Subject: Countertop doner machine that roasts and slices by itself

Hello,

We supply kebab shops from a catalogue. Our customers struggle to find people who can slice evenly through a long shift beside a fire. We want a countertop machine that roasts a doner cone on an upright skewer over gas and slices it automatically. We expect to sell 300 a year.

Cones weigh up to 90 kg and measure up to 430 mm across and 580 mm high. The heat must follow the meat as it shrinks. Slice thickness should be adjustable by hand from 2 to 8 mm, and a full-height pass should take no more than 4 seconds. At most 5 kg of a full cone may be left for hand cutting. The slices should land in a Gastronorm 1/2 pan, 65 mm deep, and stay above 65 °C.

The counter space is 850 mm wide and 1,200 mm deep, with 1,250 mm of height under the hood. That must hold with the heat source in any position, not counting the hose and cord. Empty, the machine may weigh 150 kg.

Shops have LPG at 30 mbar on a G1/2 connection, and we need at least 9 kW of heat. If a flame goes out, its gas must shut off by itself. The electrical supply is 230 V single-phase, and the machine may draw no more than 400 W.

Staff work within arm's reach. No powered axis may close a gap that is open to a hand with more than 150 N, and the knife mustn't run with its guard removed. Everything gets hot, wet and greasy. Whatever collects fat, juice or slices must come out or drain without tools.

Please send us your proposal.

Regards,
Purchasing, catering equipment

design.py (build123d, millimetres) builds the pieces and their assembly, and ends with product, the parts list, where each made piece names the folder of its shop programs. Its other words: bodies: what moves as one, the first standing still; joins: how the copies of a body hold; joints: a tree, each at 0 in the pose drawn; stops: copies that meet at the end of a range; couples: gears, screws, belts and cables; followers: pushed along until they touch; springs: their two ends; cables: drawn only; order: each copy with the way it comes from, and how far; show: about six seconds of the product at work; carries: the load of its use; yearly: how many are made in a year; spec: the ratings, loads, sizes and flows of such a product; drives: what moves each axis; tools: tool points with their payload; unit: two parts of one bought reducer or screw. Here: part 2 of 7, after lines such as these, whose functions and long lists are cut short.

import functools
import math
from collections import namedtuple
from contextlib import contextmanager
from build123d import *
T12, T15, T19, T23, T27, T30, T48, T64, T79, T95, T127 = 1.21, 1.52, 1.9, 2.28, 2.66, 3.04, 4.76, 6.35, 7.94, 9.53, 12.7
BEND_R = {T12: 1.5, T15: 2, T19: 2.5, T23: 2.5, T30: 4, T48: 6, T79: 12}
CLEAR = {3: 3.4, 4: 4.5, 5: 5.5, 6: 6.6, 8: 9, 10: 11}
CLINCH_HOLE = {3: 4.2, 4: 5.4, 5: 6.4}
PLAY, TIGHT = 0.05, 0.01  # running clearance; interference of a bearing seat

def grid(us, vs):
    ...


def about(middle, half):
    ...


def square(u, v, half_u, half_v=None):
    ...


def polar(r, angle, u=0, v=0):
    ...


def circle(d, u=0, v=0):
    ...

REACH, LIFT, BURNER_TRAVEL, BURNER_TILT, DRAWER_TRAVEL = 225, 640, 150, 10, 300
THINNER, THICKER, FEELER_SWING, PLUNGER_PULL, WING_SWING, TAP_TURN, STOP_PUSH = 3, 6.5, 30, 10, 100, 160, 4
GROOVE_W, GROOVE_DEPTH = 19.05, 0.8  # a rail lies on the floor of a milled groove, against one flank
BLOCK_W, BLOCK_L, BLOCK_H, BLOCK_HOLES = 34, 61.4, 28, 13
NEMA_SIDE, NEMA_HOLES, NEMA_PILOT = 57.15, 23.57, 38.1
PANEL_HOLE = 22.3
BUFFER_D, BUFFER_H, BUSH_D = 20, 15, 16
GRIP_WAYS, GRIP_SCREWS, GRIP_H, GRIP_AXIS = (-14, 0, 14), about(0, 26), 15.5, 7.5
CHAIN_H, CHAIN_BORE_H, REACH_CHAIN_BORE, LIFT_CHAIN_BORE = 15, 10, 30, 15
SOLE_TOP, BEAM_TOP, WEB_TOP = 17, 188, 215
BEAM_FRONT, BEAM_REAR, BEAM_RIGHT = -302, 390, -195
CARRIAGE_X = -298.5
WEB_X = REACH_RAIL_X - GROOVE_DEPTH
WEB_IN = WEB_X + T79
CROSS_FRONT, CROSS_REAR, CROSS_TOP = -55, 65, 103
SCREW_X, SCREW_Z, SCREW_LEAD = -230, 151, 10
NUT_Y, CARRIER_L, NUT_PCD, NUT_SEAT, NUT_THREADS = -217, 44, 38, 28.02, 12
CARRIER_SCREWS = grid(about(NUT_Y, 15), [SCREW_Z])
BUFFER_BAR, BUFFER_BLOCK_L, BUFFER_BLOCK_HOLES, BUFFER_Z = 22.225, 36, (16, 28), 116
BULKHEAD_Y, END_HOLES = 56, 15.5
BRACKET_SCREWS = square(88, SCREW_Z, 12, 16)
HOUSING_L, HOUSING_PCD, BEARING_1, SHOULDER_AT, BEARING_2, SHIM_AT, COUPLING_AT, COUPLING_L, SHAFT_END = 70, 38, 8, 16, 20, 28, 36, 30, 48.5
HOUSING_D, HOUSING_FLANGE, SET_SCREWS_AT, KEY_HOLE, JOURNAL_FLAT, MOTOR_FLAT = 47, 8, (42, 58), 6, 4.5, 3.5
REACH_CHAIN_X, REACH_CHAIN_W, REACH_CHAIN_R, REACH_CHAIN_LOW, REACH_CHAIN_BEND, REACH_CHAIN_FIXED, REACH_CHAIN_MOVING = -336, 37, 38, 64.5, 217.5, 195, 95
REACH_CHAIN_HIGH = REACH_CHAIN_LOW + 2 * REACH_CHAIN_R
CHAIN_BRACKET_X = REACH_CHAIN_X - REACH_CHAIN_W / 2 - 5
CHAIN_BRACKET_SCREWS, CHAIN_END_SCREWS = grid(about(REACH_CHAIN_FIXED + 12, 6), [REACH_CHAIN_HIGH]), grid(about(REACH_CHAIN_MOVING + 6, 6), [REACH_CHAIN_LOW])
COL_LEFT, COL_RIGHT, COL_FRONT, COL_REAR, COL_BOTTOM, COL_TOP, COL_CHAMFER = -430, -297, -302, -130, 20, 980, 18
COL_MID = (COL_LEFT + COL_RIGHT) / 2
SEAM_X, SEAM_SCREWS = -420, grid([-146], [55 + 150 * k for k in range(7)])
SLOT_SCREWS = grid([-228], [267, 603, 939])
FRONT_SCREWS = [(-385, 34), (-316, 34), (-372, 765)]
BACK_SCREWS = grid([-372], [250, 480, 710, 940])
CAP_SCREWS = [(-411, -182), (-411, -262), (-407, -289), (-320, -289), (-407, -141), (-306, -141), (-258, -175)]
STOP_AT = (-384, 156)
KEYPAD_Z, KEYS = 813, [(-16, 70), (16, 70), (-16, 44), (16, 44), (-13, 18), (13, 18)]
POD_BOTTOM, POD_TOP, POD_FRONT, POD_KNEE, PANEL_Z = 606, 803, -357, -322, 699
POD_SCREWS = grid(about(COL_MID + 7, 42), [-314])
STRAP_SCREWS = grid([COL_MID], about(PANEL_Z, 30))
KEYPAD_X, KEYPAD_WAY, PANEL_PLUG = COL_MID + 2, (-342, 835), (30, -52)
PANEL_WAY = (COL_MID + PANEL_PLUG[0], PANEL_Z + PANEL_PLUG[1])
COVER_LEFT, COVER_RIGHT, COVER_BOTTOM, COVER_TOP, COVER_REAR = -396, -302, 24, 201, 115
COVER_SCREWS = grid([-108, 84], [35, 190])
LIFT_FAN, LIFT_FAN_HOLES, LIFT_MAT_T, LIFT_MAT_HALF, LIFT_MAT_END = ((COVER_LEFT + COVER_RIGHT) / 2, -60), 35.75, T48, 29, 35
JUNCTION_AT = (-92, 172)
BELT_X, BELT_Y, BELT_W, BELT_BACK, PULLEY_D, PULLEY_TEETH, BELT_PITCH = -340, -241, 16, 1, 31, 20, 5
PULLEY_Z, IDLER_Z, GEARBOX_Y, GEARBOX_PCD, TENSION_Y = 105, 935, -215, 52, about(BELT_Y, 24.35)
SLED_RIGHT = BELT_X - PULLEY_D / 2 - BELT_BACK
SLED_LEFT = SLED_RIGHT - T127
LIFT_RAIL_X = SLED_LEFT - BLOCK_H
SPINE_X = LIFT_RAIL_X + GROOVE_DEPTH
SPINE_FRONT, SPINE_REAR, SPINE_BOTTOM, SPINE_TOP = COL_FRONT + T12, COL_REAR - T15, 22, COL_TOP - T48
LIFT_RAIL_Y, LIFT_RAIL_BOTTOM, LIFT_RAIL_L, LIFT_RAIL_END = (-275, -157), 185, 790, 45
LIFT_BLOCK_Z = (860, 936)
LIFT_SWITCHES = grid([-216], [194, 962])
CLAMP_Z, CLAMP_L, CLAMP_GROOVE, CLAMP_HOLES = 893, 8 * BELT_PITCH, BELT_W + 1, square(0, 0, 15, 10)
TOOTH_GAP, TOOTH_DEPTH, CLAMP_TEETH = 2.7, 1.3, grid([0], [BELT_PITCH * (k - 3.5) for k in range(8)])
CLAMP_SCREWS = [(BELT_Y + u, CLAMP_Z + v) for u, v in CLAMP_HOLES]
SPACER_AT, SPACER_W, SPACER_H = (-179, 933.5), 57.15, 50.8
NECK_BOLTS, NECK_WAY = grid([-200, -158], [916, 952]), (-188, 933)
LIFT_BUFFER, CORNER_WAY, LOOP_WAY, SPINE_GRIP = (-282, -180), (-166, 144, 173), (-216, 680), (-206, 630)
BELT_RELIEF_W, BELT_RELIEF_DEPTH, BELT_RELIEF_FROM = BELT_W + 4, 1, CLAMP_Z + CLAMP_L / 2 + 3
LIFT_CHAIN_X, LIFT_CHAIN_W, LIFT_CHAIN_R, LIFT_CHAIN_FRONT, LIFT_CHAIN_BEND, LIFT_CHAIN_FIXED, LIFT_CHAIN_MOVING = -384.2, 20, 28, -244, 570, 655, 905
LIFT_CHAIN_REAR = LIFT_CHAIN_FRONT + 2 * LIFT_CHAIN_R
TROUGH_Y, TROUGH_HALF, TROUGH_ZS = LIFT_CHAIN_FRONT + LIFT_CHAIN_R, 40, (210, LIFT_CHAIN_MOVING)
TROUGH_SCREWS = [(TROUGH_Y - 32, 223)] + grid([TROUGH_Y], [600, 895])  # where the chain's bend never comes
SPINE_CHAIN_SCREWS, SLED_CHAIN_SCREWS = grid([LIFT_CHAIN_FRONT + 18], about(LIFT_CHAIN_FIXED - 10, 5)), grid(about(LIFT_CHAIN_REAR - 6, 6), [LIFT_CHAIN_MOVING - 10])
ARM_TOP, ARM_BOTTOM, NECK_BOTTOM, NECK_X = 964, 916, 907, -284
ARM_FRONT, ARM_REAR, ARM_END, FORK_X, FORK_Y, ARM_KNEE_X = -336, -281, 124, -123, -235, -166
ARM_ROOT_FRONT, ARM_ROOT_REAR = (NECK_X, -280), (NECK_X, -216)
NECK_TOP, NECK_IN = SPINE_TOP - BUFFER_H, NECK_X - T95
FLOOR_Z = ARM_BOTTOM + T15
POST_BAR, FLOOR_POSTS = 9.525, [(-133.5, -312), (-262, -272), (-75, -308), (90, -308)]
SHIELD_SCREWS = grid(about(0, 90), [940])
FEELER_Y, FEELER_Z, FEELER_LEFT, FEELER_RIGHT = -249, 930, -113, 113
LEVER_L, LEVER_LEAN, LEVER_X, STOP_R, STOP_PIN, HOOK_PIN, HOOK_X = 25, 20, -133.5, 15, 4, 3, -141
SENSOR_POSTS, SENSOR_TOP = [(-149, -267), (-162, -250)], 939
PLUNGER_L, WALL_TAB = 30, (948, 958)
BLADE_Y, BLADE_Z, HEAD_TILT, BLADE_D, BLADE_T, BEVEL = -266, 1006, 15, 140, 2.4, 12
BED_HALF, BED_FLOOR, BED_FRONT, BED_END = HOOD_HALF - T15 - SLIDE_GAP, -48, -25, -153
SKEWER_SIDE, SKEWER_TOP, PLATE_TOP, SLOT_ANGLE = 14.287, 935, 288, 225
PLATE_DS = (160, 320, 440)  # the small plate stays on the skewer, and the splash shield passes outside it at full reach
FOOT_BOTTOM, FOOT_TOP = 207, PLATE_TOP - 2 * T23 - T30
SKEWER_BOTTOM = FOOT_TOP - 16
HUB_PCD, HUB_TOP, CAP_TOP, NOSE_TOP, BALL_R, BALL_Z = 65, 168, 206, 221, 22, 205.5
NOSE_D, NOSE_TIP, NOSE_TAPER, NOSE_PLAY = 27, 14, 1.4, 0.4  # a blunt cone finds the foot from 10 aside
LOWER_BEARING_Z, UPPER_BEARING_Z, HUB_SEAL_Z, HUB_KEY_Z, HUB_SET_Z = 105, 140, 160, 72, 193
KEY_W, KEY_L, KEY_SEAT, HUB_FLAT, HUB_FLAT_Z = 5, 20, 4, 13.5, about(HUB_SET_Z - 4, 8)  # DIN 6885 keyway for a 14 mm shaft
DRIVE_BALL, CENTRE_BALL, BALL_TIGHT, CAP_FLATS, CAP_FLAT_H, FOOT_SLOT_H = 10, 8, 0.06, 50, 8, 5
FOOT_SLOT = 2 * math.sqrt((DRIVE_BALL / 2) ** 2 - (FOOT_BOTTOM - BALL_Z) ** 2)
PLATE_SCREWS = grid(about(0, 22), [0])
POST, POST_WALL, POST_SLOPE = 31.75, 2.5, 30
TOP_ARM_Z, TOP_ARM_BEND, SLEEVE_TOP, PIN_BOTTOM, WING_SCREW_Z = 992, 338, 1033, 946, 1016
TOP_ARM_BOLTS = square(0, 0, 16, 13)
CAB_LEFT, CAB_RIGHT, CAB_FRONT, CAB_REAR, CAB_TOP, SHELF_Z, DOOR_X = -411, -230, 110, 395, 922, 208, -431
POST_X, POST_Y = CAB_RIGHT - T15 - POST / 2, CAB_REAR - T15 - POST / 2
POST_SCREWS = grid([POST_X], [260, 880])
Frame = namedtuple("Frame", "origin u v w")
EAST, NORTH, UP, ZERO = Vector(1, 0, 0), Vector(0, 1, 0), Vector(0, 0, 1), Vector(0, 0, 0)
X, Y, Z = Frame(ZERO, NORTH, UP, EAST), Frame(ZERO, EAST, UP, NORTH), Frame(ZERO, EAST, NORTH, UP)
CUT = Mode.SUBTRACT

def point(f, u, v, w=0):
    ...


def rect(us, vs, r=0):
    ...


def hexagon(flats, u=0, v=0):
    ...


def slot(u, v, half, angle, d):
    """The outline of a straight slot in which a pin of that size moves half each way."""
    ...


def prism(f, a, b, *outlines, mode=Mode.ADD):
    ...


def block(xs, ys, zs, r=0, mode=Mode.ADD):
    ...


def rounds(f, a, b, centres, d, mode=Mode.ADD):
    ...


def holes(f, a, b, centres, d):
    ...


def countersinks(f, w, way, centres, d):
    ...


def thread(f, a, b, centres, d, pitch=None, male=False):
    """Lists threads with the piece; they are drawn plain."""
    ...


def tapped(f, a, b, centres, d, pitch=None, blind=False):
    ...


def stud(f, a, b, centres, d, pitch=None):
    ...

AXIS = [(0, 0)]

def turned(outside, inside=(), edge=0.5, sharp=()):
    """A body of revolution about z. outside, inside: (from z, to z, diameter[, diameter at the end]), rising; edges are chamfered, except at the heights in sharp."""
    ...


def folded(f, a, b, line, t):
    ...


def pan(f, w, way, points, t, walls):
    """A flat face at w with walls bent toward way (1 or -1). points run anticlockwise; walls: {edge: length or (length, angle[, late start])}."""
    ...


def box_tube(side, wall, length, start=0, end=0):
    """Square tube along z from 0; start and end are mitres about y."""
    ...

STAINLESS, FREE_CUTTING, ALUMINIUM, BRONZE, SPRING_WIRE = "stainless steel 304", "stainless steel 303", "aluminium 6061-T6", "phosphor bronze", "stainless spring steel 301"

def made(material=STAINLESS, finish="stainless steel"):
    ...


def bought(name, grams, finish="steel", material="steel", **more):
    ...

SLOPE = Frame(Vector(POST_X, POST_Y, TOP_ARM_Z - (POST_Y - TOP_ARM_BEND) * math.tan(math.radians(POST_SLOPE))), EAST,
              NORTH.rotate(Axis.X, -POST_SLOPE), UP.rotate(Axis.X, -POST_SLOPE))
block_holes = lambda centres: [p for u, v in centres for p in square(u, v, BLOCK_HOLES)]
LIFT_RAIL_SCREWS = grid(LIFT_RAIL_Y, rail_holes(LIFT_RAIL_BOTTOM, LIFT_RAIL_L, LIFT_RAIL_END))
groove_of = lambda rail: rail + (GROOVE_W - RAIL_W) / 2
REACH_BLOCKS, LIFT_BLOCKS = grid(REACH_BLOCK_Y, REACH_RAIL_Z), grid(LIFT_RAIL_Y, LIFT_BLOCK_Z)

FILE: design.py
def energy_chain(f, middle, width, bore, radius, bend, first, second):
    """Its runs lie along u, to each side of the bend's centre, and end at first and second. The links are drawn as one hollow piece at rest"""
    (u, v), out = bend, math.copysign(1, bend[0] - min(first, second))
    for half_w, half_h, mode in ((width / 2, CHAIN_H / 2, Mode.ADD), (bore / 2, CHAIN_BORE_H / 2, CUT)):
        side = lambda r: [(first, v - r), (u + out * r, v - r, r), (u + out * r, v + r, r), (second, v + r)]
        prism(f, *about(middle, half_w), side(radius + half_h) + side(radius - half_h)[::-1], mode=mode)


# ======== Drive parts that the reach screw and the blade spindle share ========
@made(ALUMINIUM, "aluminium")
def make_bearing_housing():
    """Two 6001 bearings, a 16 x 28 x 7 seal seat and a NEMA 23 flange."""
    flange = HOUSING_L - HOUSING_FLANGE
    with BuildPart() as part:
        turned([(0, flange, HOUSING_D), (flange, HOUSING_L, 75)],
               [(0, SHOULDER_AT, 28 - TIGHT), (SHOULDER_AT, BEARING_2, 24), (BEARING_2, SHIM_AT, 28 - TIGHT), (SHIM_AT, HOUSING_L - 2.5, 32), (HOUSING_L - 2.5, HOUSING_L, NEMA_PILOT + 0.02)])
        block(about(0, NEMA_SIDE / 2), about(0, NEMA_SIDE / 2), (0, HOUSING_L), mode=Mode.INTERSECT)
        tapped(Z, 0, 10, circle(HOUSING_PCD), 4, blind=True)
        tapped(Z, HOUSING_L, flange, square(0, 0, NEMA_HOLES), 4)
        holes(Y, -30, 0, grid([0], SET_SCREWS_AT), KEY_HOLE)
    return part.part


@made(FREE_CUTTING)
def make_bearing_spacer():
    """As long as the housing's shoulder: the shaft nut clamps the inner rings through it, and not through the balls."""
    length = BEARING_2 - SHOULDER_AT
    with BuildPart() as part:
        turned([(0, length, 17)], [(0, length, 12.1)], 0.3)
    return part.part


@bought("DIN 988 shim ring 12 x 17 x 1", 1)
def make_shim_ring():
    with BuildPart() as part:
        turned([(0, 1, 17)], [(0, 1, 12.1)], 0)
    return part.part


@bought("self-locking shaft nut M12 x 1 with nylon insert", 7, "zinc steel")
def make_shaft_nut():
    with BuildPart() as part:
        prism(Z, 0, 4.2, hexagon(18))
        rounds(Z, 4.2, 6, AXIS, 17)
        tapped(Z, 0, 6, AXIS, 12, 1)
    return part.part


@bought("flexible beam coupling 25 x 30, bores 10 and 8, 3 N m", 32, "aluminium", ALUMINIUM)
def make_coupling():
    step = SHAFT_END + 0.5 - COUPLING_AT
    with BuildPart() as part:
        turned([(0, COUPLING_L, 25)], [(0, step, 10.02), (step, COUPLING_L, 8.02)])
        for z, bore in zip(SET_SCREWS_AT, (10, 8)):
            holes(Y, -12.5, 0, [(0, z - COUPLING_AT)], 4)
            thread(Y, -12.5, -bore / 2, [(0, z - COUPLING_AT)], 4)
    return part.part


def journal_end():
    """The steps of a shaft from the first bearing on: seats, lock nut's thread, coupling's journal."""
    return [(BEARING_1, SHIM_AT, 12), (SHIM_AT, COUPLING_AT - 0.5, 12), (COUPLING_AT - 0.5, SHAFT_END, 10)]


def journal_features():
    thread(Z, COUPLING_AT - 0.5, SHIM_AT + 0.5, AXIS, 12, 1, male=True)
    block((-6, 6), (-6, -JOURNAL_FLAT), (COUPLING_AT + 2, SHAFT_END), mode=CUT)


def nema_face():
    """The flange on z = 0, its pilot toward -z."""
    block(about(0, NEMA_SIDE / 2), about(0, NEMA_SIDE / 2), (0, 5), 4)
    rounds(Z, -1.6, 0, AXIS, NEMA_PILOT)
    holes(Z, 0, 5, square(0, 0, NEMA_HOLES), 5)


def motor_shaft():
    turned([(-20.6, 40, 8)])
    block((-5, 5), (-5, -MOTOR_FLAT), (-20.6, -5), mode=CUT)


# ======== Reach drive ========
REACH_NOSE = BULKHEAD_Y + T48
REACH_MOTOR = "closed-loop stepper motor NEMA 23, 0.6 N m, 48 V 2 A, with 1000-line encoder"


@bought(REACH_MOTOR, 620, "black paint")
def make_reach_motor():
    with BuildPart() as part:
        nema_face()
        prism(Z, 5, 45, [p for sx, sy, order in ((1, 1, 1), (-1, 1, -1), (-1, -1, 1), (1, -1, -1)) for p in [(28 * sx, 13 * sy), (13 * sx, 28 * sy)][::order]])
        rounds(Z, 45, 65, AXIS, 48)
        block((20, 36), (-9, 9), (47, 63))
        holes(Z, -2, 41, AXIS, 8.1)
    return part.part


@bought(REACH_MOTOR, 24)
def make_reach_motor_shaft():
    with BuildPart() as part:
        motor_shaft()
    return part.part


BALL_SCREW = "ball screw SFU1610 x 405 with flanged nut, ends machined"


@bought(BALL_SCREW, 560)
def make_ball_screw():
    front = BEAM_FRONT + 14 - REACH_NOSE
    with BuildPart() as part:
        turned([(front - 9, front, 10), (front, front + 3, 14), (front + 3, BEARING_1, 16), *journal_end()])
        journal_features()
    return part.part


@bought(BALL_SCREW, 230)
def make_ball_nut():
    with BuildPart() as part:
        turned([(-47, 0, 28), (0, 10, 48)], [(-47, 10, 16.1)])
        block((-24, 24), (-20, 20), (-47, 10), mode=Mode.INTERSECT)
        holes(Z, 0, 10, circle(NUT_PCD), CLEAR[5])
    return part.part


@made(ALUMINIUM, "aluminium")
def make_nut_carrier():
    """Reaches from the ball nut through the web's slot to the column; built about the screw's axis."""
    face, gap, half = CARRIAGE_X - SCREW_X, about(WEB_X + T79 / 2 - SCREW_X, 7), CARRIER_L / 2
    with BuildPart() as part:
        prism(Z, -half, half, [(face, -43), (gap[0], -43), (gap[0], -11, 7), (gap[1], -11, 7), (gap[1], -22), (22, -22, 4), (22, 22, 4),
                               (gap[1], 22), (gap[1], 11, 7), (gap[0], 11, 7), (gap[0], 22), (face, 22)])
        holes(Z, -half, half, AXIS, NUT_SEAT)
        tapped(Z, -half, -half + NUT_THREADS, circle(NUT_PCD), 5, blind=True)
        tapped(X, face, face + 14, [(0, NUT_Y - y) for y, _ in CARRIER_SCREWS], 6, blind=True)
    return part.part


@made()
def make_drive_bracket():
    with BuildPart() as part:
        folded(Z, *about(SCREW_Z, 27), [(WEB_IN, BULKHEAD_Y + 56), (WEB_IN, BULKHEAD_Y), (SCREW_X + 27, BULKHEAD_Y)], T48)
        holes(Y, BULKHEAD_Y, REACH_NOSE, [(SCREW_X, SCREW_Z)], 20)
        holes(Y, BULKHEAD_Y, REACH_NOSE, circle(HOUSING_PCD, SCREW_X, SCREW_Z), CLEAR[4])
        tapped(X, WEB_IN, WEB_IN + T48, BRACKET_SCREWS, 6)
    return part.part


@made(ALUMINIUM, "aluminium")
def make_end_housing():
    """Seats the 6000 bearing at the ball screw's free end."""
    with BuildPart() as part:
        turned([(0, 15, 56)], [(0, 3, 20), (3, 15, 26 - TIGHT)])
        tapped(Z, 0, 15, square(0, 0, END_HOLES), 5)
    return part.part


@made(ALUMINIUM, "aluminium")
def make_buffer_block():
    """Holds a buffer, on z = 0, square in the nut carrier's way."""
    half = BUFFER_BAR / 2
    with BuildPart() as part:
        block(about(0, half), about(0, half), (-BUFFER_BLOCK_L, 0))
        tapped(Z, 0, -8, AXIS, 5, blind=True)
        holes(X, -half, half, grid([0], [-back for back in BUFFER_BLOCK_HOLES]), CLEAR[5])
    return part.part


REACH_CHAIN = "energy chain 10 x 30 inside, bend radius 38, 265 long, with end brackets"


@bought(REACH_CHAIN, 65, "black plastic", "PA6-GF30")
def make_reach_chain():
    side = REACH_CHAIN_X - REACH_CHAIN_W / 2
    with BuildPart() as part:
        energy_chain(X, REACH_CHAIN_X, REACH_CHAIN_W, REACH_CHAIN_BORE, REACH_CHAIN_R, (REACH_CHAIN_BEND, REACH_CHAIN_LOW + REACH_CHAIN_R), REACH_CHAIN_MOVING, REACH_CHAIN_FIXED)
        block((CHAIN_BRACKET_X, side), (REACH_CHAIN_FIXED, REACH_CHAIN_BEND), about(REACH_CHAIN_HIGH, CHAIN_H / 2))
        tapped(X, CHAIN_BRACKET_X, REACH_CHAIN_X - REACH_CHAIN_BORE / 2, CHAIN_BRACKET_SCREWS, 4)
    return part.part


@bought(REACH_CHAIN, 6, "black plastic", "PA6-GF30")
def make_reach_chain_end():
    """The moving end's bracket is drawn beside the last link"""
    near, wall = REACH_CHAIN_X + REACH_CHAIN_W / 2 + 0.3, COVER_RIGHT - T19
    with BuildPart() as part:
        block((near, wall), about(REACH_CHAIN_MOVING + 6, 12), about(REACH_CHAIN_LOW, CHAIN_H / 2))
        tapped(X, wall, near, CHAIN_END_SCREWS, 4)
    return part.part


@made()
def make_chain_bracket():
    """Reaches from the cabinet's rear wall to the chain's fixed end."""
    low, wall = REACH_CHAIN_HIGH - CHAIN_H / 2, CAB_REAR - T15
    with BuildPart() as part:
        prism(X, CHAIN_BRACKET_X - T48, CHAIN_BRACKET_X, [(REACH_CHAIN_FIXED - 2, low, 3), (wall, low), (wall, low + 35), (REACH_CHAIN_FIXED - 2, low + CHAIN_H + 2, 3)])
        holes(X, CHAIN_BRACKET_X - T48, CHAIN_BRACKET_X, CHAIN_BRACKET_SCREWS, CLEAR[4])
    return part.part


# ======== Skewer drive ========
SKEWER_GEARMOTOR = "worm gearbox NMRV030 40:1 with closed-loop NEMA 23 stepper motor 48 V 3 A and encoder, 18 N m"
WORM_WHEEL_D, WORM_WHEEL_Z = 48, about(-31.5, 9)


@bought(SKEWER_GEARMOTOR, 2270, "#8f98a0 paint", "aluminium A380")
def make_skewer_gearmotor():
    with BuildPart() as part:
        block((-40, 40), (-40, 57), (-63, 0), 14)
        rounds(Z, 0, 2.5, AXIS, 55)
        rounds(X, -55, -38, [(30, -31.5)], 50)
        prism(X, -135, -55, rect(about(30, 28), about(-31.5, 28), 8))
        rounds(X, -153, -135, [(30, -31.5)], 46)
        block((-132, -116), (-8, 2), (-40, -24))
        holes(Z, -63, 3, AXIS, 25.1)
        holes(Z, WORM_WHEEL_Z[0] - PLAY, WORM_WHEEL_Z[1] + PLAY, AXIS, WORM_WHEEL_D + 1)
        tapped(Z, 0, -12, circle(HUB_PCD), 6)
    return part.part


@bought(SKEWER_GEARMOTOR, 165)
def make_worm_wheel_hub():
    with BuildPart() as part:
        turned([(-63.5, WORM_WHEEL_Z[0], 25), (*WORM_WHEEL_Z, WORM_WHEEL_D), (WORM_WHEEL_Z[1], 1, 25)], [(-63.5, 1, 14.02)])
        block((0, 9.3), about(0, 2.5), (-63.5, 1), mode=CUT)
    return part.part


@bought("DIN 6885 key 5 x 5 x 20", 4)
def make_key():
    with BuildPart() as part:
        prism(X, KEY_SEAT, KEY_SEAT + KEY_W, rect(about(0, KEY_W / 2), about(0, KEY_L / 2), KEY_W / 2))
    return part.part


def keyway(z):
    prism(X, KEY_SEAT, KEY_SEAT + KEY_W, rect(about(0, KEY_W / 2), about(z, KEY_L / 2), KEY_W / 2), mode=CUT)


@made(ALUMINIUM, "aluminium")
def make_hub_housing():
    with BuildPart() as part:
        turned([(CROSS_TOP, CROSS_TOP + 8, 81), (CROSS_TOP + 8, HUB_TOP, 54)],
               [(CROSS_TOP, LOWER_BEARING_Z + 12, 42 - TIGHT), (LOWER_BEARING_Z + 12, UPPER_BEARING_Z, 39), (UPPER_BEARING_Z, HUB_TOP, 47 - 3 * TIGHT)])
        holes(Z, CROSS_TOP, CROSS_TOP + 8, circle(HUB_PCD), CLEAR[6])
    return part.part


@bought("tapered roller bearing 32005, 25 x 47 x 15", 45)
def make_taper_cup():
    with BuildPart() as part:
        turned([(0, 11.5, 47)], [(0, 11.5, 38, 44)], 0.3)
    return part.part


@bought("tapered roller bearing 32005, 25 x 47 x 15", 70)
def make_taper_cone():
    with BuildPart() as part:
        turned([(0.5, 12.5, 38.1, 44.36), (12.5, 15, 36)], [(0.5, 15, 25)], 0.3)
    return part.part


@bought("radial shaft seal 32 x 47 x 7, FKM", 10, "black rubber", "rubber FKM")
def make_hub_seal():
    with BuildPart() as part:
        turned([(0, 7, 47)], [(0, 5, 42), (5, 7, 32)], 0.3)
    return part.part


HUB_SHAFT_END = CROSS_TOP - T30 - 64.5


@made(FREE_CUTTING)
def make_hub_shaft():
    """It stands on the taper bearing alone: shoulder and end washer each keep 1 clear of the worm wheel's hub."""
    shoulder, collar, cone = CROSS_TOP - T30 + 2, UPPER_BEARING_Z + 15, NOSE_TOP - (NOSE_D - NOSE_TIP) / NOSE_TAPER
    with BuildPart() as part:
        turned([(HUB_SHAFT_END, shoulder, 14), (shoulder, LOWER_BEARING_Z + 14, 20 + TIGHT), (LOWER_BEARING_Z + 14, UPPER_BEARING_Z - 1, 24), (UPPER_BEARING_Z - 1, collar, 25 + 2 * TIGHT),
                (collar, HUB_TOP + 4, 32), (HUB_TOP + 4, CAP_TOP, 30), (CAP_TOP, cone, NOSE_D), (cone, NOSE_TOP, NOSE_D, NOSE_TIP)],
               [(HUB_SHAFT_END, HUB_SHAFT_END + 14, 6), (HUB_SHAFT_END + 14, HUB_SHAFT_END + 16, 5), (NOSE_TOP - 4.5, NOSE_TOP, CENTRE_BALL - BALL_TIGHT)])
        thread(Z, HUB_SHAFT_END, HUB_SHAFT_END + 14, AXIS, 6)
        thread(Z, CAP_TOP, HUB_TOP + 8, AXIS, 30, 1.5, male=True)
        keyway(HUB_KEY_Z)
        block((HUB_FLAT, 16), (-10, 10), HUB_FLAT_Z, mode=CUT)
    return part.part


@bought("DIN 6340 heavy washer 6.4 x 17 x 3", 4)
def make_end_washer():
    with BuildPart() as part:
        turned([(0, 3, 17)], [(0, 3, 6.4)], 0)
    return part.part


@made(FREE_CUTTING)
def make_hub_cap():
    """Carries the two driving balls. Screwed down, it leaves the skewer free on the centre ball."""
    skirt = CAP_TOP - 30
    with BuildPart() as part:
        turned([(skirt, CAP_TOP, 58)], [(skirt, skirt + 6, 55), (skirt + 6, CAP_TOP, 30)])
        thread(Z, skirt + 6, CAP_TOP, AXIS, 30, 1.5)
        holes(Z, CAP_TOP, BALL_Z - DRIVE_BALL / 2, grid([0], about(0, BALL_R)), DRIVE_BALL - BALL_TIGHT)
        prism(Z, CAP_TOP - CAP_FLAT_H, CAP_TOP, *[rect(about(x, 5), (-20, 20)) for x in about(0, CAP_FLATS / 2 + 5)], mode=CUT)
        holes(X, 29, 0, [(0, HUB_SET_Z)], 5)
        thread(X, 29, 15, [(0, HUB_SET_Z)], 5)
    return part.part


# ======== Skewer ========
@made()
def make_skewer_foot():
    """It leaves the hub after a rise of 17.5; the tip has 23 under the top sleeve."""
    ceiling, throat = NOSE_TOP + 3.5, NOSE_TIP + NOSE_PLAY
    with BuildPart() as part:
        turned([(FOOT_BOTTOM, FOOT_TOP, 60)], [(FOOT_BOTTOM, NOSE_TOP, throat + NOSE_TAPER * (NOSE_TOP - FOOT_BOTTOM), throat), (NOSE_TOP, ceiling, throat), (SKEWER_BOTTOM, FOOT_TOP, 20.25)])
        block(about(0, FOOT_SLOT / 2), (-31, 31), (FOOT_BOTTOM, FOOT_BOTTOM + FOOT_SLOT_H), mode=CUT)
        tapped(Z, FOOT_TOP, FOOT_TOP - 10, PLATE_SCREWS, 4, blind=True)
    return part.part


@made()
def make_skewer():
    with BuildPart() as part:
        block(about(0, SKEWER_SIDE / 2), about(0, SKEWER_SIDE / 2), (SKEWER_BOTTOM, SKEWER_TOP))
    return part.part


@made()
def make_skewer_tip():
    with BuildPart() as part:
        turned([(0, 2, 14), (2, 10, 14, 7.95), (10, 23, 7.95), (23, 28, 7.95, 2)])
    return part.part


@made()
def make_small_plate():
    with BuildPart() as part:
        rounds(Z, 0, T30, AXIS, PLATE_DS[0])
        holes(Z, 0, T30, AXIS, 30)
        holes(Z, 0, T30, PLATE_SCREWS, CLEAR[4])
        countersinks(Z, T30, -1, PLATE_SCREWS, 9)
    return part.part


def meat_plate(d):
    """Slides on to the skewer by its slot, which runs along +x; a hook in the hole draws it out from under the meat."""
    half = SKEWER_SIDE / 2 + 0.15
    rounds(Z, 0, T23, AXIS, d)
    prism(Z, 0, T23, [(-half, -half), (d / 2 - 8, -half, 12), (d / 2 + 4, -half - 12), (d / 2 + 4, half + 12), (d / 2 - 8, half, 12), (-half, half)], mode=CUT)
    holes(Z, 0, T23, [(12 - d / 2, 0)], 8)


@made()
def make_middle_plate():
    with BuildPart() as part:
        meat_plate(PLATE_DS[1])
    return part.part


@made()
def make_large_plate():
    with BuildPart() as part:
        meat_plate(PLATE_DS[2])
    return part.part


POST_L = SLOPE.origin.Z - T95 / math.cos(math.radians(POST_SLOPE)) - BEAM_TOP

@made()
def make_post():
    with BuildPart() as part:
        box_tube(POST, POST_WALL, POST_L, end=-POST_SLOPE)
        holes(X, POST / 2, POST / 2 - POST_WALL, [(0, z - BEAM_TOP) for _, z in POST_SCREWS], CLEAR[5])
    return part.part


@made()
def make_post_nut():
    with BuildPart() as part:
        block((-12.5, 12.5), (-12.5, 12.5), (0, T64), 3)
        tapped(Z, 0, T64, AXIS, 5)
    return part.part


@made()
def make_post_cap():
    with BuildPart() as part:
        block((-25, 25), (-26, 26), (-T95, 0), 3)
        tapped(Z, 0, -T95, TOP_ARM_BOLTS, 6)
    return part.part


@made()
def make_top_arm():
    left, right = about(POST_X, 25)
    end, tangent = point(SLOPE, 0, 26), TOP_ARM_BEND - 30
    with BuildPart() as part:
        folded(X, left, right, [(tangent, TOP_ARM_Z), (TOP_ARM_BEND, TOP_ARM_Z), (end.Y, end.Z)], T79)
        prism(Z, TOP_ARM_Z, TOP_ARM_Z + T79, [(left, tangent), (left, 280, 30), (-96, -19, 28), (19, -19, 19), (19, 19, 19), (-78, 19, 14), (right, 286, 20), (right, tangent)])
        holes(Z, TOP_ARM_Z, TOP_ARM_Z + T79, AXIS, 25.2)
        holes(SLOPE, 0, T79, TOP_ARM_BOLTS, CLEAR[6])
    return part.part


@made()
def make_top_sleeve():
    with BuildPart() as part:
        turned([(TOP_ARM_Z - 6, SLEEVE_TOP, 25)], [(TOP_ARM_Z - 6, SLEEVE_TOP, 16)])
        holes(X, 13, 0, [(0, WING_SCREW_Z)], 6)
        thread(X, 12.5, 8, [(0, WING_SCREW_Z)], 6)
    return part.part


@made(FREE_CUTTING)
def make_top_pin():
    with BuildPart() as part:
        turned([(PIN_BOTTOM, SLEEVE_TOP, 15.92), (SLEEVE_TOP, SLEEVE_TOP + 10, 18, 26), (SLEEVE_TOP + 10, SLEEVE_TOP + 20, 26)],
               [(PIN_BOTTOM, PIN_BOTTOM + 12, 12), (PIN_BOTTOM + 12, PIN_BOTTOM + 20, 9)])
    return part.part


@bought("lead-free bronze bush 8 x 12 x 12, outside s6", 6, "bronze", BRONZE)
def make_tip_bush():
    with BuildPart() as part:
        turned([(0, 12, 12.04)], [(0, 12, 8.02)], 0.3)
    return part.part


@bought("DIN 316 wing screw M6 x 20, stainless", 14, "stainless steel", STAINLESS)
def make_wing_screw():
    with BuildPart() as part:
        turned([(0, 9, 12, 9)], edge=0.3)
        prism(Y, -1.4, 1.4, [(-3, 1), (3, 1), (17, 8, 4), (14, 18, 4), (2, 7), (-2, 7), (-14, 18, 4), (-17, 8, 4)])
        stud(Z, 0, -20, AXIS, 6)
    return part.part


# ======== Column frame and lift drive ========
FOOT_X = CARRIAGE_X - T79
SPINE_BACK = SPINE_X - T48
SPINE_GRIP_SCREWS = [(SPINE_GRIP[0] + u, SPINE_GRIP[1]) for u in GRIP_SCREWS]
LOOP_OPENING = rect(about(LOOP_WAY[0], 22), about(LOOP_WAY[1], 18), 10)
ear_screws = lambda at: grid(about(at[0], 27), [at[1]])


@made()
def make_spine():
    """The grooves of the lift rails are milled in the bent channel before welding; all its seams lie beyond the rails' ends or on the flanges' tips."""
    web, front, rear = (SPINE_X, SPINE_BACK), (SPINE_FRONT, SPINE_FRONT + T48), (SPINE_REAR, SPINE_REAR - T48)
    with BuildPart() as part:
        folded(Z, SPINE_BOTTOM, SPINE_TOP, [(FOOT_X, SPINE_REAR), (SPINE_BACK, SPINE_REAR), (SPINE_BACK, SPINE_FRONT), (FOOT_X, SPINE_FRONT)], T48)
        prism(Y, SPINE_FRONT, SPINE_REAR, [(FOOT_X, WEB_TOP), (FOOT_X, COL_TOP), (SLED_RIGHT, COL_TOP), (SLED_RIGHT, WEB_TOP + 110, 40)], mode=CUT)
        prism(X, SPINE_X, LIFT_RAIL_X, *[slot(groove_of(y), LIFT_RAIL_BOTTOM + LIFT_RAIL_L, LIFT_RAIL_L, 90, GROOVE_W) for y in LIFT_RAIL_Y], mode=CUT)
        tapped(X, LIFT_RAIL_X, SPINE_BACK, LIFT_RAIL_SCREWS, 4)
        tapped(X, *web, SPINE_GRIP_SCREWS, 4)
        tapped(X, *web, SPINE_CHAIN_SCREWS + TROUGH_SCREWS, 3)
        tapped(X, *web, LIFT_SWITCHES, 8, 1)
        holes(X, *web, block_holes(REACH_BLOCKS), 9)  # for the driver
        holes(X, *web, CARRIER_SCREWS, 12)
        prism(X, *web, LOOP_OPENING, mode=CUT)
        block((SPINE_BACK, SPINE_X + 25), (CORNER_WAY[0], SPINE_REAR), CORNER_WAY[1:], mode=CUT)
        block((SPINE_BACK, STOP_AT[0] + 19), (SPINE_FRONT, SPINE_FRONT + 50), about(STOP_AT[1], 17), mode=CUT)
        prism(Y, *front, rect(about(BELT_X, 25), about(PULLEY_Z, 25), 6), mode=CUT)
        tapped(Y, *front, FRONT_SCREWS, 4)
        prism(Y, *rear, rect((BELT_X - 33, FOOT_X + 9), (PULLEY_Z - 33, CORNER_WAY[1] + 10), 5), rect((SPINE_X + 15, FOOT_X + 9), (CORNER_WAY[1], 185), 5), mode=CUT)
        tapped(Y, *rear, BACK_SCREWS, 4)
    return part.part


@made()
def make_column_foot():
    """The face that lies on the guide blocks is milled after welding."""
    with BuildPart() as part:
        prism(X, FOOT_X, CARRIAGE_X, rect((SPINE_FRONT + 1, SPINE_REAR - 1), (SPINE_BOTTOM, WEB_TOP + 2)))
        holes(X, FOOT_X, CARRIAGE_X, block_holes(REACH_BLOCKS), CLEAR[4])
        holes(X, FOOT_X, CARRIAGE_X, CARRIER_SCREWS, CLEAR[6])
    return part.part


@made()
def make_motor_plate():
    a, b = GEARBOX_Y - T48, GEARBOX_Y
    with BuildPart() as part:
        prism(Y, a, b, [(SPINE_X, 40), (FOOT_X, 40), (FOOT_X, 142), (BELT_X + 10, 142, 5), (BELT_X - 10, 172, 5), (SPINE_X, 172)])
        holes(Y, a, b, [(BELT_X, PULLEY_Z)], 40.2)
        holes(Y, a, b, circle(GEARBOX_PCD, BELT_X, PULLEY_Z), CLEAR[5])
        holes(Y, a, b, [STOP_AT], BUSH_D)
    return part.part


@made()
def make_buffer_shelf():
    top = NECK_BOTTOM - LIFT - BUFFER_H
    with BuildPart() as part:
        folded(Y, *about(LIFT_BUFFER[1], 13), [(FOOT_X + 1, WEB_TOP + 2), (FOOT_X + 1, top), (LIFT_BUFFER[0] + 12, top)], -T48)
        tapped(Z, top, top - T48, [LIFT_BUFFER], 5)
    return part.part


@made()
def make_spine_head():
    with BuildPart() as part:
        prism(Z, SPINE_TOP, COL_TOP, [(SEAM_X + 2, -292), (-410, SPINE_FRONT + 0.5), (COL_RIGHT - 2, SPINE_FRONT + 0.5, 3), (COL_RIGHT - 2, -245), (-250, -196, 6), (-250, -150, 6), (-256, SPINE_REAR - 0.5, 3),
                                      (SEAM_X + 2, SPINE_REAR - 0.5, 3)])
        prism(Z, SPINE_TOP, COL_TOP, *[rect((SPINE_X + 2, SLED_LEFT + 1.5), about(y, BLOCK_W / 2 + 1.5), 2) for y in LIFT_RAIL_Y], mode=CUT)
        holes(Z, SPINE_TOP, COL_TOP, grid([BELT_X], TENSION_Y), CLEAR[6])
        tapped(Z, COL_TOP, SPINE_TOP, CAP_SCREWS, 4)
        tapped(Z, COL_TOP, SPINE_TOP, [LIFT_BUFFER], 5)
    return part.part


LIFT_GEARMOTOR = "closed-loop stepper motor NEMA 23, 48 V 4 A, with 5:1 planetary gearbox, 24 V holding brake and encoder"


@bought(LIFT_GEARMOTOR, 2600, "black paint")
def make_lift_gearmotor():
    with BuildPart() as part:
        turned([(-3, 0, 40), (0, 62, 60)])
        block((-30, 30), (-30, 30), (62, 75), 4)
        block((-28, 28), (-28, 28), (75, 151), 8)
        rounds(Z, 151, 186, AXIS, 54)
        rounds(Z, 186, 204, AXIS, 46)
        block((-9, 9), (-36, -22), (130, 148))
        holes(Z, -3, 30, AXIS, 14.1)
        tapped(Z, 0, 10, circle(GEARBOX_PCD), 5)
    return part.part


@bought(LIFT_GEARMOTOR, 75)
def make_lift_output_shaft():
    with BuildPart() as part:
        turned([(-35, 29, 14)])
        keyway(-22)
    return part.part


PULLEY_GROOVES = [[polar(r, 360 * k / PULLEY_TEETH + a) for r, a in ((14.2, -3.8), (16, -5.6), (16, 5.6), (14.2, 3.8))] for k in range(PULLEY_TEETH)]


@bought("toothed pulley T5, 20 teeth, for a 16 mm belt, bore 14 with keyway", 35, "aluminium", ALUMINIUM)
def make_drive_pulley():
    with BuildPart() as part:
        turned([(-10.5, -9.5, 36), (-9.5, 9.5, PULLEY_D), (9.5, 10.5, 36), (10.5, 19.5, 26)], [(-10.5, 19.5, 14.02)], 0.3)
        prism(Z, -9.5, 9.5, *PULLEY_GROOVES, mode=CUT)
        block((0, 9.3), about(0, 2.5), (-10.5, 19.5), mode=CUT)
        holes(Y, 13, 0, [(0, 15)], 4)
        thread(Y, 13, 7, [(0, 15)], 4)
    return part.part


@bought("toothed idler pulley T5, 20 teeth, for a 16 mm belt, bored for two 688 bearings", 28, "aluminium", ALUMINIUM)
def make_idler():
    with BuildPart() as part:
        turned([(-10, 10, PULLEY_D)], [(-10, -5, 16 - TIGHT), (-5, 5, 14), (5, 10, 16 - TIGHT)], 0.4)
        prism(Z, -10, 10, *PULLEY_GROOVES, mode=CUT)
    return part.part


@made(FREE_CUTTING)
def make_idler_spacer():
    with BuildPart() as part:
        turned([(0, 8, 10.5)], [(0, 8, 8.1)], 0.2)
    return part.part


@made()
def make_tension_block():
    with BuildPart() as part:
        block(about(0, T127 / 2), about(0, T127 / 2), (-10, 29))
        holes(Y, -T127, T127, AXIS, 8)
        tapped(Z, 29, 14, AXIS, 6, blind=True)
    return part.part


@made()
def make_nip_guard():
    """Keeps a finger in the column's slot from where the belt runs on to the idler."""
    with BuildPart() as part:
        prism(Y, -T15, 0, [(-13, -18, 3), (-2, -18, 3), (2, -25, 3), (25, -25, 5), (25, 22, 5), (-13, 22, 3)])
        holes(Y, -T15, 0, AXIS, 11.5)
    return part.part


@bought("endless toothed belt 16 T5 x 1760, polyurethane with steel cords", 65, "#d8d4c4 plastic", "TPU")
def make_lift_belt():
    """Its teeth lie in the grooves of pulley, idler and clamp; only its back is drawn"""
    with BuildPart() as part:
        for r, mode in ((PULLEY_D / 2 + BELT_BACK, Mode.ADD), (PULLEY_D / 2, CUT)):
            prism(Y, *about(0, BELT_W / 2), rect(about(0, r), (PULLEY_Z - r, IDLER_Z + r), r), mode=mode)
    return part.part


SLED_SEAT, SLED_COUNTERBORE, SLED_TOP = SLED_LEFT + 7.5, 8, LIFT_BLOCK_Z[1] + 32
SLED_SCREWS = block_holes(LIFT_BLOCKS) + SLED_CHAIN_SCREWS


@made(ALUMINIUM, "aluminium")
def make_lift_carriage():
    with BuildPart() as part:
        prism(X, SLED_LEFT, SLED_RIGHT, rect((LIFT_RAIL_Y[0] - 19, LIFT_RAIL_Y[1] + 19), (LIFT_BLOCK_Z[0] - 32, SLED_TOP), 4))
        prism(X, SLED_RIGHT - BELT_RELIEF_DEPTH, SLED_RIGHT, rect(about(BELT_Y, BELT_RELIEF_W / 2), (BELT_RELIEF_FROM, SLED_TOP + 10), 6.35), mode=CUT)  # it passes the belt on the idler
        holes(X, SLED_LEFT, SLED_RIGHT, SLED_SCREWS, CLEAR[4])
        holes(X, SLED_SEAT, SLED_RIGHT, SLED_SCREWS, SLED_COUNTERBORE)
        tapped(X, SLED_RIGHT, SLED_LEFT, NECK_BOLTS, 6)
        tapped(X, SLED_RIGHT, SLED_LEFT, CLAMP_SCREWS, 5)
        holes(X, SLED_LEFT, SLED_RIGHT, [NECK_WAY], BUSH_D)
    return part.part


@made(ALUMINIUM, "aluminium")
def make_belt_clamp():
    """Eight teeth of the T5 belt lie in its cross grooves."""
    with BuildPart() as part:
        block((-22, 22), about(0, CLAMP_L / 2 + 1), (0, T79), 3)
        block(about(0, CLAMP_GROOVE / 2), about(0, CLAMP_L), (0, BELT_BACK), mode=CUT)
        prism(Z, 0, BELT_BACK + TOOTH_DEPTH, *[rect(about(u, (CLAMP_GROOVE + TOOTH_GAP) / 2), about(v, TOOTH_GAP / 2), TOOTH_GAP / 2) for u, v in CLAMP_TEETH], mode=CUT)
        holes(Z, 0, T79, CLAMP_HOLES, CLEAR[5])
    return part.part


@made(ALUMINIUM, "aluminium")
def make_arm_spacer():
    with BuildPart() as part:
        prism(X, SLED_RIGHT, NECK_IN, rect(about(SPACER_AT[0], SPACER_W / 2), about(SPACER_AT[1], SPACER_H / 2)))
        holes(X, SLED_RIGHT, NECK_IN, NECK_BOLTS, CLEAR[6])
        holes(X, SLED_RIGHT, NECK_IN, [NECK_WAY], 24)
    return part.part


LIFT_CHAIN = "energy chain 10 x 15 inside, bend radius 28, 510 long, with end brackets"
TROUGH_FLOOR = SPINE_X + T12
LIFT_CHAIN_TAB = TROUGH_FLOOR + 3


@made()
def make_chain_trough():
    """Guides the hanging chain, with 3 of play at each side, and keeps it from the guide blocks."""
    (front, rear), top = about(TROUGH_Y, TROUGH_HALF), SLED_LEFT - 2.5
    with BuildPart() as part:
        folded(Z, *TROUGH_ZS, [(top, rear), (SPINE_X, rear), (SPINE_X, front), (top, front)], T12)
        prism(X, SPINE_X, TROUGH_FLOOR, LOOP_OPENING, mode=CUT)
        holes(X, SPINE_X, TROUGH_FLOOR, TROUGH_SCREWS + SPINE_CHAIN_SCREWS, CLEAR[3])
    return part.part


@bought(LIFT_CHAIN, 72, "black plastic", "PA6-GF30")
def make_lift_chain():
    upright = Frame(ZERO, UP, NORTH, EAST)
    with BuildPart() as part:
        energy_chain(upright, LIFT_CHAIN_X, LIFT_CHAIN_W, LIFT_CHAIN_BORE, LIFT_CHAIN_R, (LIFT_CHAIN_BEND, LIFT_CHAIN_FRONT + LIFT_CHAIN_R), LIFT_CHAIN_FIXED, LIFT_CHAIN_MOVING)
        block((TROUGH_FLOOR, LIFT_CHAIN_TAB), (LIFT_CHAIN_FRONT - CHAIN_H / 2, LIFT_CHAIN_FRONT + 23), (LIFT_CHAIN_FIXED - 20, LIFT_CHAIN_FIXED))
        holes(X, TROUGH_FLOOR, LIFT_CHAIN_TAB, SPINE_CHAIN_SCREWS, CLEAR[3])
    return part.part


@bought(LIFT_CHAIN, 4, "black plastic", "PA6-GF30")
def make_lift_chain_end():
    """The moving end's bracket is drawn beside the last link"""
    near = LIFT_CHAIN_X + LIFT_CHAIN_W / 2 + 0.3
    with BuildPart() as part:
        block((near, SLED_LEFT), about(LIFT_CHAIN_REAR - 6, 12), (LIFT_CHAIN_MOVING - 20, LIFT_CHAIN_MOVING))
        tapped(X, SLED_LEFT, near, SLED_CHAIN_SCREWS, 4)
    return part.part


# ======== Column skin ========
@made()
def make_column_cover():
    front = (COL_FRONT, COL_FRONT + T12)
    with BuildPart() as part:
        folded(Z, COL_BOTTOM, COL_TOP, [(SEAM_X - T12, -136), (SEAM_X - T12, -158), (COL_LEFT, -167), (COL_LEFT, COL_FRONT + COL_CHAMFER), (COL_LEFT + COL_CHAMFER, COL_FRONT),
                                        (COL_RIGHT, COL_FRONT), (COL_RIGHT, -215)], T12)
        block((COL_RIGHT - 2, COL_RIGHT + 1), (COL_FRONT + 7, 0), (COL_BOTTOM, WEB_TOP + 3), mode=CUT)
        block((COL_RIGHT - 2, COL_RIGHT + 1), (-247, 0), (SPINE_TOP - 0.5, COL_TOP), mode=CUT)
        holes(X, SEAM_X - T12, SEAM_X, SEAM_SCREWS, CLEAR[4])
        holes(X, COL_RIGHT - T12, COL_RIGHT, SLOT_SCREWS, CLEAR[4])
        holes(Y, *front, FRONT_SCREWS, CLEAR[4])
        holes(Y, *front, [STOP_AT], PANEL_HOLE)
        holes(Y, *front, [KEYPAD_WAY, PANEL_WAY], BUSH_D)
    return part.part


@made()
def make_slot_strip():
    inner = COL_RIGHT - T12
    with BuildPart() as part:
        folded(Z, WEB_TOP + 25, SPINE_TOP - 2, [(inner, -238), (inner, -211), (inner - 14, -211)], T19)
        holes(X, inner, inner - T19, SLOT_SCREWS, CLINCH_HOLE[4])
    return part.part


@made()
def make_column_back():
    """Runs on as the shield in front of the arm's slot."""
    rear = (COL_REAR, COL_REAR - T15)
    with BuildPart() as part:
        folded(Z, COL_BOTTOM, COL_TOP, [(-247, -208), (-232, -193), (-252, COL_REAR), (SEAM_X, COL_REAR), (SEAM_X, -157)], T15)
        block((COL_RIGHT - 2, 0), (-220, 0), (COL_BOTTOM, 260), mode=CUT)
        prism(Y, *rear, rect((COVER_LEFT + 6, COVER_RIGHT - 6), (COVER_BOTTOM + 6, COVER_TOP - 6), 4), mode=CUT)
        holes(Y, *rear, BACK_SCREWS, CLEAR[4])
        holes(X, SEAM_X, SEAM_X + T15, SEAM_SCREWS, CLINCH_HOLE[4])
    return part.part


@made()
def make_column_cap():
    top = COL_TOP + T23
    with BuildPart() as part:
        pan(Z, top, -1, [(COL_LEFT, COL_FRONT + COL_CHAMFER), (COL_LEFT + COL_CHAMFER, COL_FRONT), (COL_RIGHT, COL_FRONT, 3), (COL_RIGHT, -256), (-288, -256), (-228, -196),
                         (-251, COL_REAR, 3), (SEAM_X - T12, COL_REAR, 3), (SEAM_X - T12, -158), (COL_LEFT, -167)], T23, {4: (14, 45)})
        holes(Z, COL_TOP, top, CAP_SCREWS, CLEAR[4])
        holes(Z, COL_TOP, top, grid([BELT_X], TENSION_Y), CLEAR[6])
        holes(Z, COL_TOP, top, [(BELT_X + 12, BELT_Y)], 6)
    return part.part


@made()
def make_low_cover():
    """Houses the lift motor and the energy chain, and slides into the cabinet."""
    left, floor = COVER_LEFT + T12, (COVER_BOTTOM, COVER_BOTTOM + T19)
    with BuildPart() as part:
        folded(Y, COL_REAR, COVER_REAR, [(left, COVER_BOTTOM + 18), (left, COVER_BOTTOM), (COVER_RIGHT, COVER_BOTTOM), (COVER_RIGHT, COVER_TOP), (left, COVER_TOP), (left, COVER_TOP - 18)], T19)
        holes(X, left, left + T19, COVER_SCREWS, CLINCH_HOLE[4])
        holes(X, COVER_RIGHT - T19, COVER_RIGHT, ear_screws(JUNCTION_AT), CLEAR[3])
        holes(X, COVER_RIGHT - T19, COVER_RIGHT, CHAIN_END_SCREWS, CLEAR[4])
        prism(Z, *floor, *[rect(about(LIFT_FAN[0], 28), about(LIFT_FAN[1] + 11 * k, 3.5), 3.5) for k in range(-2, 3)], mode=CUT)
        prism(Z, COVER_BOTTOM, COVER_BOTTOM + 18, rect((COVER_LEFT - 5, left + 6), about(LIFT_FAN[1], LIFT_MAT_HALF + 3), 1.5), mode=CUT)  # the filter mat's way out
        holes(Z, *floor, square(*LIFT_FAN, LIFT_FAN_HOLES), CLEAR[4])
    return part.part


@made()
def make_low_cover_plate():
    with BuildPart() as part:
        prism(X, COVER_LEFT, COVER_LEFT + T12, rect((COL_REAR + 2, COVER_REAR), (COVER_BOTTOM + 1, COVER_TOP - 1), 2))
        holes(X, COVER_LEFT, COVER_LEFT + T12, COVER_SCREWS, CLEAR[4])
        holes(X, COVER_LEFT, COVER_LEFT + T12, [(-40, 88)], 10)
    return part.part


def filter_fan(side, depth, spacing, screw):
    """The impeller is one with the frame"""
    block(about(0, side / 2), about(0, side / 2), (0, depth), 4)
    holes(Z, 0, depth, AXIS, side - 4)
    prism(Z, 0, 2, rect(about(0, side / 2), (-1.5, 1.5)), rect((-1.5, 1.5), about(0, side / 2)))
    rounds(Z, 0, depth - 1, AXIS, side * 0.4)
    prism(Z, 3, depth - 3, *[[polar(side * 0.18, a), polar(side / 2 - 3, a + 14), polar(side / 2 - 3, a + 40), polar(side * 0.18, a + 30)] for a in range(0, 360, 72)])
    holes(Z, 0, depth, square(0, 0, spacing), CLEAR[screw])


@made()
def make_filter_frame():
    """Carries the fan, and makes a pocket under it that is open to the left"""
    with BuildPart() as part:
        prism(Z, 0, LIFT_MAT_T, [(-41, -43, 3), (41, -43, 3), (41, 43, 3), (-41, 43, 3), (-41, LIFT_MAT_HALF, 2), (LIFT_MAT_END, LIFT_MAT_HALF, 2.5), (LIFT_MAT_END, -LIFT_MAT_HALF, 2.5), (-41, -LIFT_MAT_HALF, 2)])
        holes(Z, 0, LIFT_MAT_T, square(0, 0, LIFT_FAN_HOLES), CLEAR[4])
    return part.part


@bought("filter mat 80 x 58 x 5", 2, "white felt", "felt")
def make_lift_filter():
    """With the low cover's side plate off, it is drawn out to the left; the fan stays"""
    with BuildPart() as part:
        block((COVER_LEFT + T12 + 0.3 - LIFT_FAN[0], LIFT_MAT_END), about(0, LIFT_MAT_HALF), (0, LIFT_MAT_T), 3)
    return part.part


@bought("fan 80 x 80 x 25, 24 V 2 W", 95, "black plastic", "PBT-GF30")
def make_lift_fan():
    with BuildPart() as part:
        filter_fan(80, 25, LIFT_FAN_HOLES, 4)
    return part.part


@bought("pluggable terminal block, keyed, 250 V 8 A", 25, "#3f8a4a plastic", "PA6 V0")
def make_junction():
    with BuildPart() as part:
        block((-32, 32), (-8, 8), (0, 3), 2)
        block((-22, 22), (-8, 8), (3, 16))
        holes(Z, 0, 3, ear_screws((0, 0)), CLEAR[3])
    return part.part


# ======== Controls on the column ========
POD_LINE = [(COL_FRONT, POD_BOTTOM), (POD_KNEE, POD_BOTTOM), (POD_FRONT, POD_BOTTOM + 15), (POD_FRONT, POD_TOP - 29), (POD_KNEE, POD_TOP), (COL_FRONT, POD_TOP)]
PANEL_BACK = POD_FRONT + 44


@made()
def make_pod():
    with BuildPart() as part:
        folded(X, COL_LEFT + T12, COL_RIGHT, POD_LINE, -T12)
        prism(Y, POD_FRONT, POD_FRONT + T12, rect(about(COL_MID, 46.5), about(PANEL_Z, 59.5)), mode=CUT)  # Omron NB3Q cut-out, 93 x 119
        holes(Z, POD_BOTTOM, POD_BOTTOM + T12, POD_SCREWS, CLEAR[4])
        holes(Z, POD_TOP, POD_TOP - T12, POD_SCREWS, CLEAR[4])
    return part.part


@made()
def make_pod_cheek():
    with BuildPart() as part:
        prism(X, 0, T12, [(-286, POD_BOTTOM, 2), *[(*p, BEND_R[T12] + T12) for p in POD_LINE[1:-1]], (-286, POD_TOP, 2)])
    return part.part


@made()
def make_pod_bracket():
    low, high = POD_BOTTOM + T12, POD_TOP - T12
    with BuildPart() as part:
        folded(X, *about(COL_MID + 7, 51), [(POD_KNEE + 2, low), (COL_FRONT, low), (COL_FRONT, high), (POD_KNEE + 2, high)], T19)
        prism(Y, COL_FRONT - T19, COL_FRONT, rect(about(COL_MID + 7, 35), (low + 16, high - 16), 5), mode=CUT)
        holes(Z, low, high, POD_SCREWS, CLINCH_HOLE[4])
    return part.part


@made()
def make_panel_strap():
    with BuildPart() as part:
        folded(Z, *about(PANEL_Z, 40), [(COL_MID - 53, POD_FRONT + T12), (COL_MID - 53, PANEL_BACK + T15), (COL_MID + 53, PANEL_BACK + T15), (COL_MID + 53, POD_FRONT + T12)], -T15)
        holes(Y, PANEL_BACK, PANEL_BACK + T15, STRAP_SCREWS, CLEAR[4])
    return part.part


TOUCH_PANEL, SCREEN = "touch panel 3.5 inch, 24 V 5 W, RS-485", (about(0, 30), (-44, 38), (5, 6))


@bought(TOUCH_PANEL, 12, "#7d8790 glass", "glass")
def make_screen():
    with BuildPart() as part:
        block(*SCREEN)
    return part.part


@bought(TOUCH_PANEL, 300, "#2b2c2e plastic", "PC-ABS V0")
def make_touch_panel():
    with BuildPart() as part:
        block(about(0, 52), about(0, 65), (0, 6), 4)
        block(*SCREEN, mode=CUT)
        block(about(0, 46), about(0, 59), (POD_FRONT - PANEL_BACK, 0), 2)
        block(about(PANEL_PLUG[0], 10), about(PANEL_PLUG[1], 6), (POD_FRONT - PANEL_BACK - 4, POD_FRONT - PANEL_BACK))
        tapped(Z, POD_FRONT - PANEL_BACK, POD_FRONT - PANEL_BACK + 8, [(0, z - PANEL_Z) for _, z in STRAP_SCREWS], 4)
    return part.part


@bought("self-adhesive membrane keypad, six keys", 12, "#9c9ea2 plastic", "PET")
def make_keypad():
    with BuildPart() as part:
        prism(Z, 0, 1, [(-30, 0, 6), (30, 0, 6), (41, 86, 2), (0, 113, 66), (-41, 86, 2)])
        rounds(Z, 1, 1.8, KEYS, 15)
    return part.part


STOP_SWITCH = "emergency stop button 22 mm, latching, twist to release"


@bought(STOP_SWITCH, 20, "#d8c21c plastic", "PA6 V0")
def make_stop_collar():
    with BuildPart() as part:
        block(about(0, 21), about(0, 24), (0, 1), 3)
        rounds(Z, 1, 13, AXIS, 30)
        stud(Z, 0, -12, AXIS, 22, 1)
        holes(Z, -8, 13, AXIS, 18.1)
    return part.part


@bought(STOP_SWITCH, 15, "#d42a24 plastic", "PA6")
def make_stop_mushroom():
    with BuildPart() as part:
        turned([(-3, 13 + STOP_PUSH, 18), (13 + STOP_PUSH, 22, 26, 40), (22, 29, 40), (29, 33, 40, 28)])
    return part.part


@bought("contact block for a 22 mm stop button, two NC contacts 250 V 6 A", 35, "black plastic", "PA6 V0")
def make_stop_contacts():
    with BuildPart() as part:
        block(about(0, 14), about(0, 16), (-44, -T12), 2)
        tapped(Z, -T12, -13, AXIS, 22, 1)
    return part.part


# ======== Arm ========
ARM_PLAN = [ARM_ROOT_FRONT, (ARM_KNEE_X, ARM_FRONT), (ARM_END, ARM_FRONT), (ARM_END, ARM_REAR), (FORK_X, ARM_REAR), (FORK_X, FORK_Y), ARM_ROOT_REAR]
ARM_UNDER = ARM_TOP - T23
ROOT_WALL = Frame(Vector(*ARM_ROOT_REAR), (Vector(FORK_X, FORK_Y) - Vector(*ARM_ROOT_REAR)).normalized(), UP, (Vector(FORK_X, FORK_Y) - Vector(*ARM_ROOT_REAR)).normalized().cross(UP))
ARM_WAY = (24, NECK_WAY[1] - 1)


def bed_floor_at(y):
    return BLADE_Z + BED_FLOOR / math.cos(math.radians(HEAD_TILT)) + (y - BLADE_Y) * math.tan(math.radians(HEAD_TILT))


@made()
def make_arm():
    depth = ARM_TOP - ARM_BOTTOM
    with BuildPart() as part:
        pan(Z, ARM_TOP, -1, ARM_PLAN, T23, {0: (ARM_TOP - NECK_BOTTOM, 90, 2.3), 1: depth, 5: depth})
        block(about(0, BED_HALF), (ARM_FRONT, ARM_REAR), (bed_floor_at(ARM_FRONT), ARM_TOP), mode=CUT)
        holes(ROOT_WALL, 0, T23, [ARM_WAY], BUSH_D)
        holes(Y, ARM_FRONT, ARM_FRONT + T23, SHIELD_SCREWS, CLINCH_HOLE[5])
    return part.part


@made()
def make_arm_wall():
    with BuildPart() as part:
        block((FORK_X, ARM_END), (ARM_REAR - T23, ARM_REAR), (ARM_BOTTOM, ARM_UNDER))
        block((ARM_END, ARM_END + 4), (ARM_REAR - T23, ARM_REAR), (WALL_TAB[0] + 0.3, WALL_TAB[1] - 0.3))
        block(about(0, BED_HALF), (ARM_REAR - T23, ARM_REAR), (bed_floor_at(ARM_REAR - T23), ARM_TOP), mode=CUT)
    return part.part


@made()
def make_neck():
    with BuildPart() as part:
        prism(X, NECK_IN, NECK_X, [(ARM_ROOT_FRONT[1], NECK_BOTTOM), (-146, NECK_BOTTOM, 3), (-146, NECK_TOP, 3), (-206, NECK_TOP), (-212, ARM_TOP), (ARM_ROOT_FRONT[1], ARM_TOP)])
        holes(X, NECK_IN, NECK_X, NECK_BOLTS, CLEAR[6])
        holes(X, NECK_IN, NECK_X, [NECK_WAY], BUSH_D)
    return part.part


LEVER_HALF = 4
FEELER_REST = polar(STOP_R, 90 + LEVER_LEAN + math.degrees(math.asin((LEVER_HALF + STOP_PIN / 2) / STOP_R)), FEELER_Y, FEELER_Z)


@made()
def make_fork_cheek():
    a, b = FORK_X - T64, FORK_X
    with BuildPart() as part:
        prism(X, a, b, [(ARM_REAR - 1, ARM_BOTTOM), (FORK_Y - T23 - 0.1, ARM_BOTTOM), (FORK_Y - T23 - 0.1, ARM_UNDER, 3), (ARM_REAR - 1, ARM_UNDER)])
        holes(X, a, b, [(FEELER_Y, FEELER_Z)], 16.03)
        holes(X, a, b, [FEELER_REST], STOP_PIN - 0.03)
    return part.part


@made()
def make_fork_end():
    with BuildPart() as part:
        prism(X, ARM_END, ARM_END + T64, rect((ARM_FRONT, FORK_Y + 1), (ARM_BOTTOM - 1, ARM_TOP + 1), 3))
        prism(X, ARM_END, ARM_END + T64, rect(about(ARM_REAR - T23 / 2, 2.3), WALL_TAB), mode=CUT)
        tapped(X, ARM_END + T64, ARM_END, [(FEELER_Y, FEELER_Z)], 16, 1)
    return part.part

@made()
def make_floor_post():
    length = ARM_UNDER - FLOOR_Z
    with BuildPart() as part:
        rounds(Z, 0, length, AXIS, POST_BAR)
        tapped(Z, 0, 10, AXIS, 4, blind=True)
        holes(X, -POST_BAR, POST_BAR, [(0, LEVER_TIP[1] - FLOOR_Z)], HOOK_PIN)
    return part.part


@made()
def make_sensor_post():
    length = ARM_UNDER - SENSOR_TOP
    with BuildPart() as part:
        turned([(0, length, 7.5)], [(0, 8, 3), (8, 9, 2.5)], 0.3)
        thread(Z, 0, 8, AXIS, 3)
    return part.part
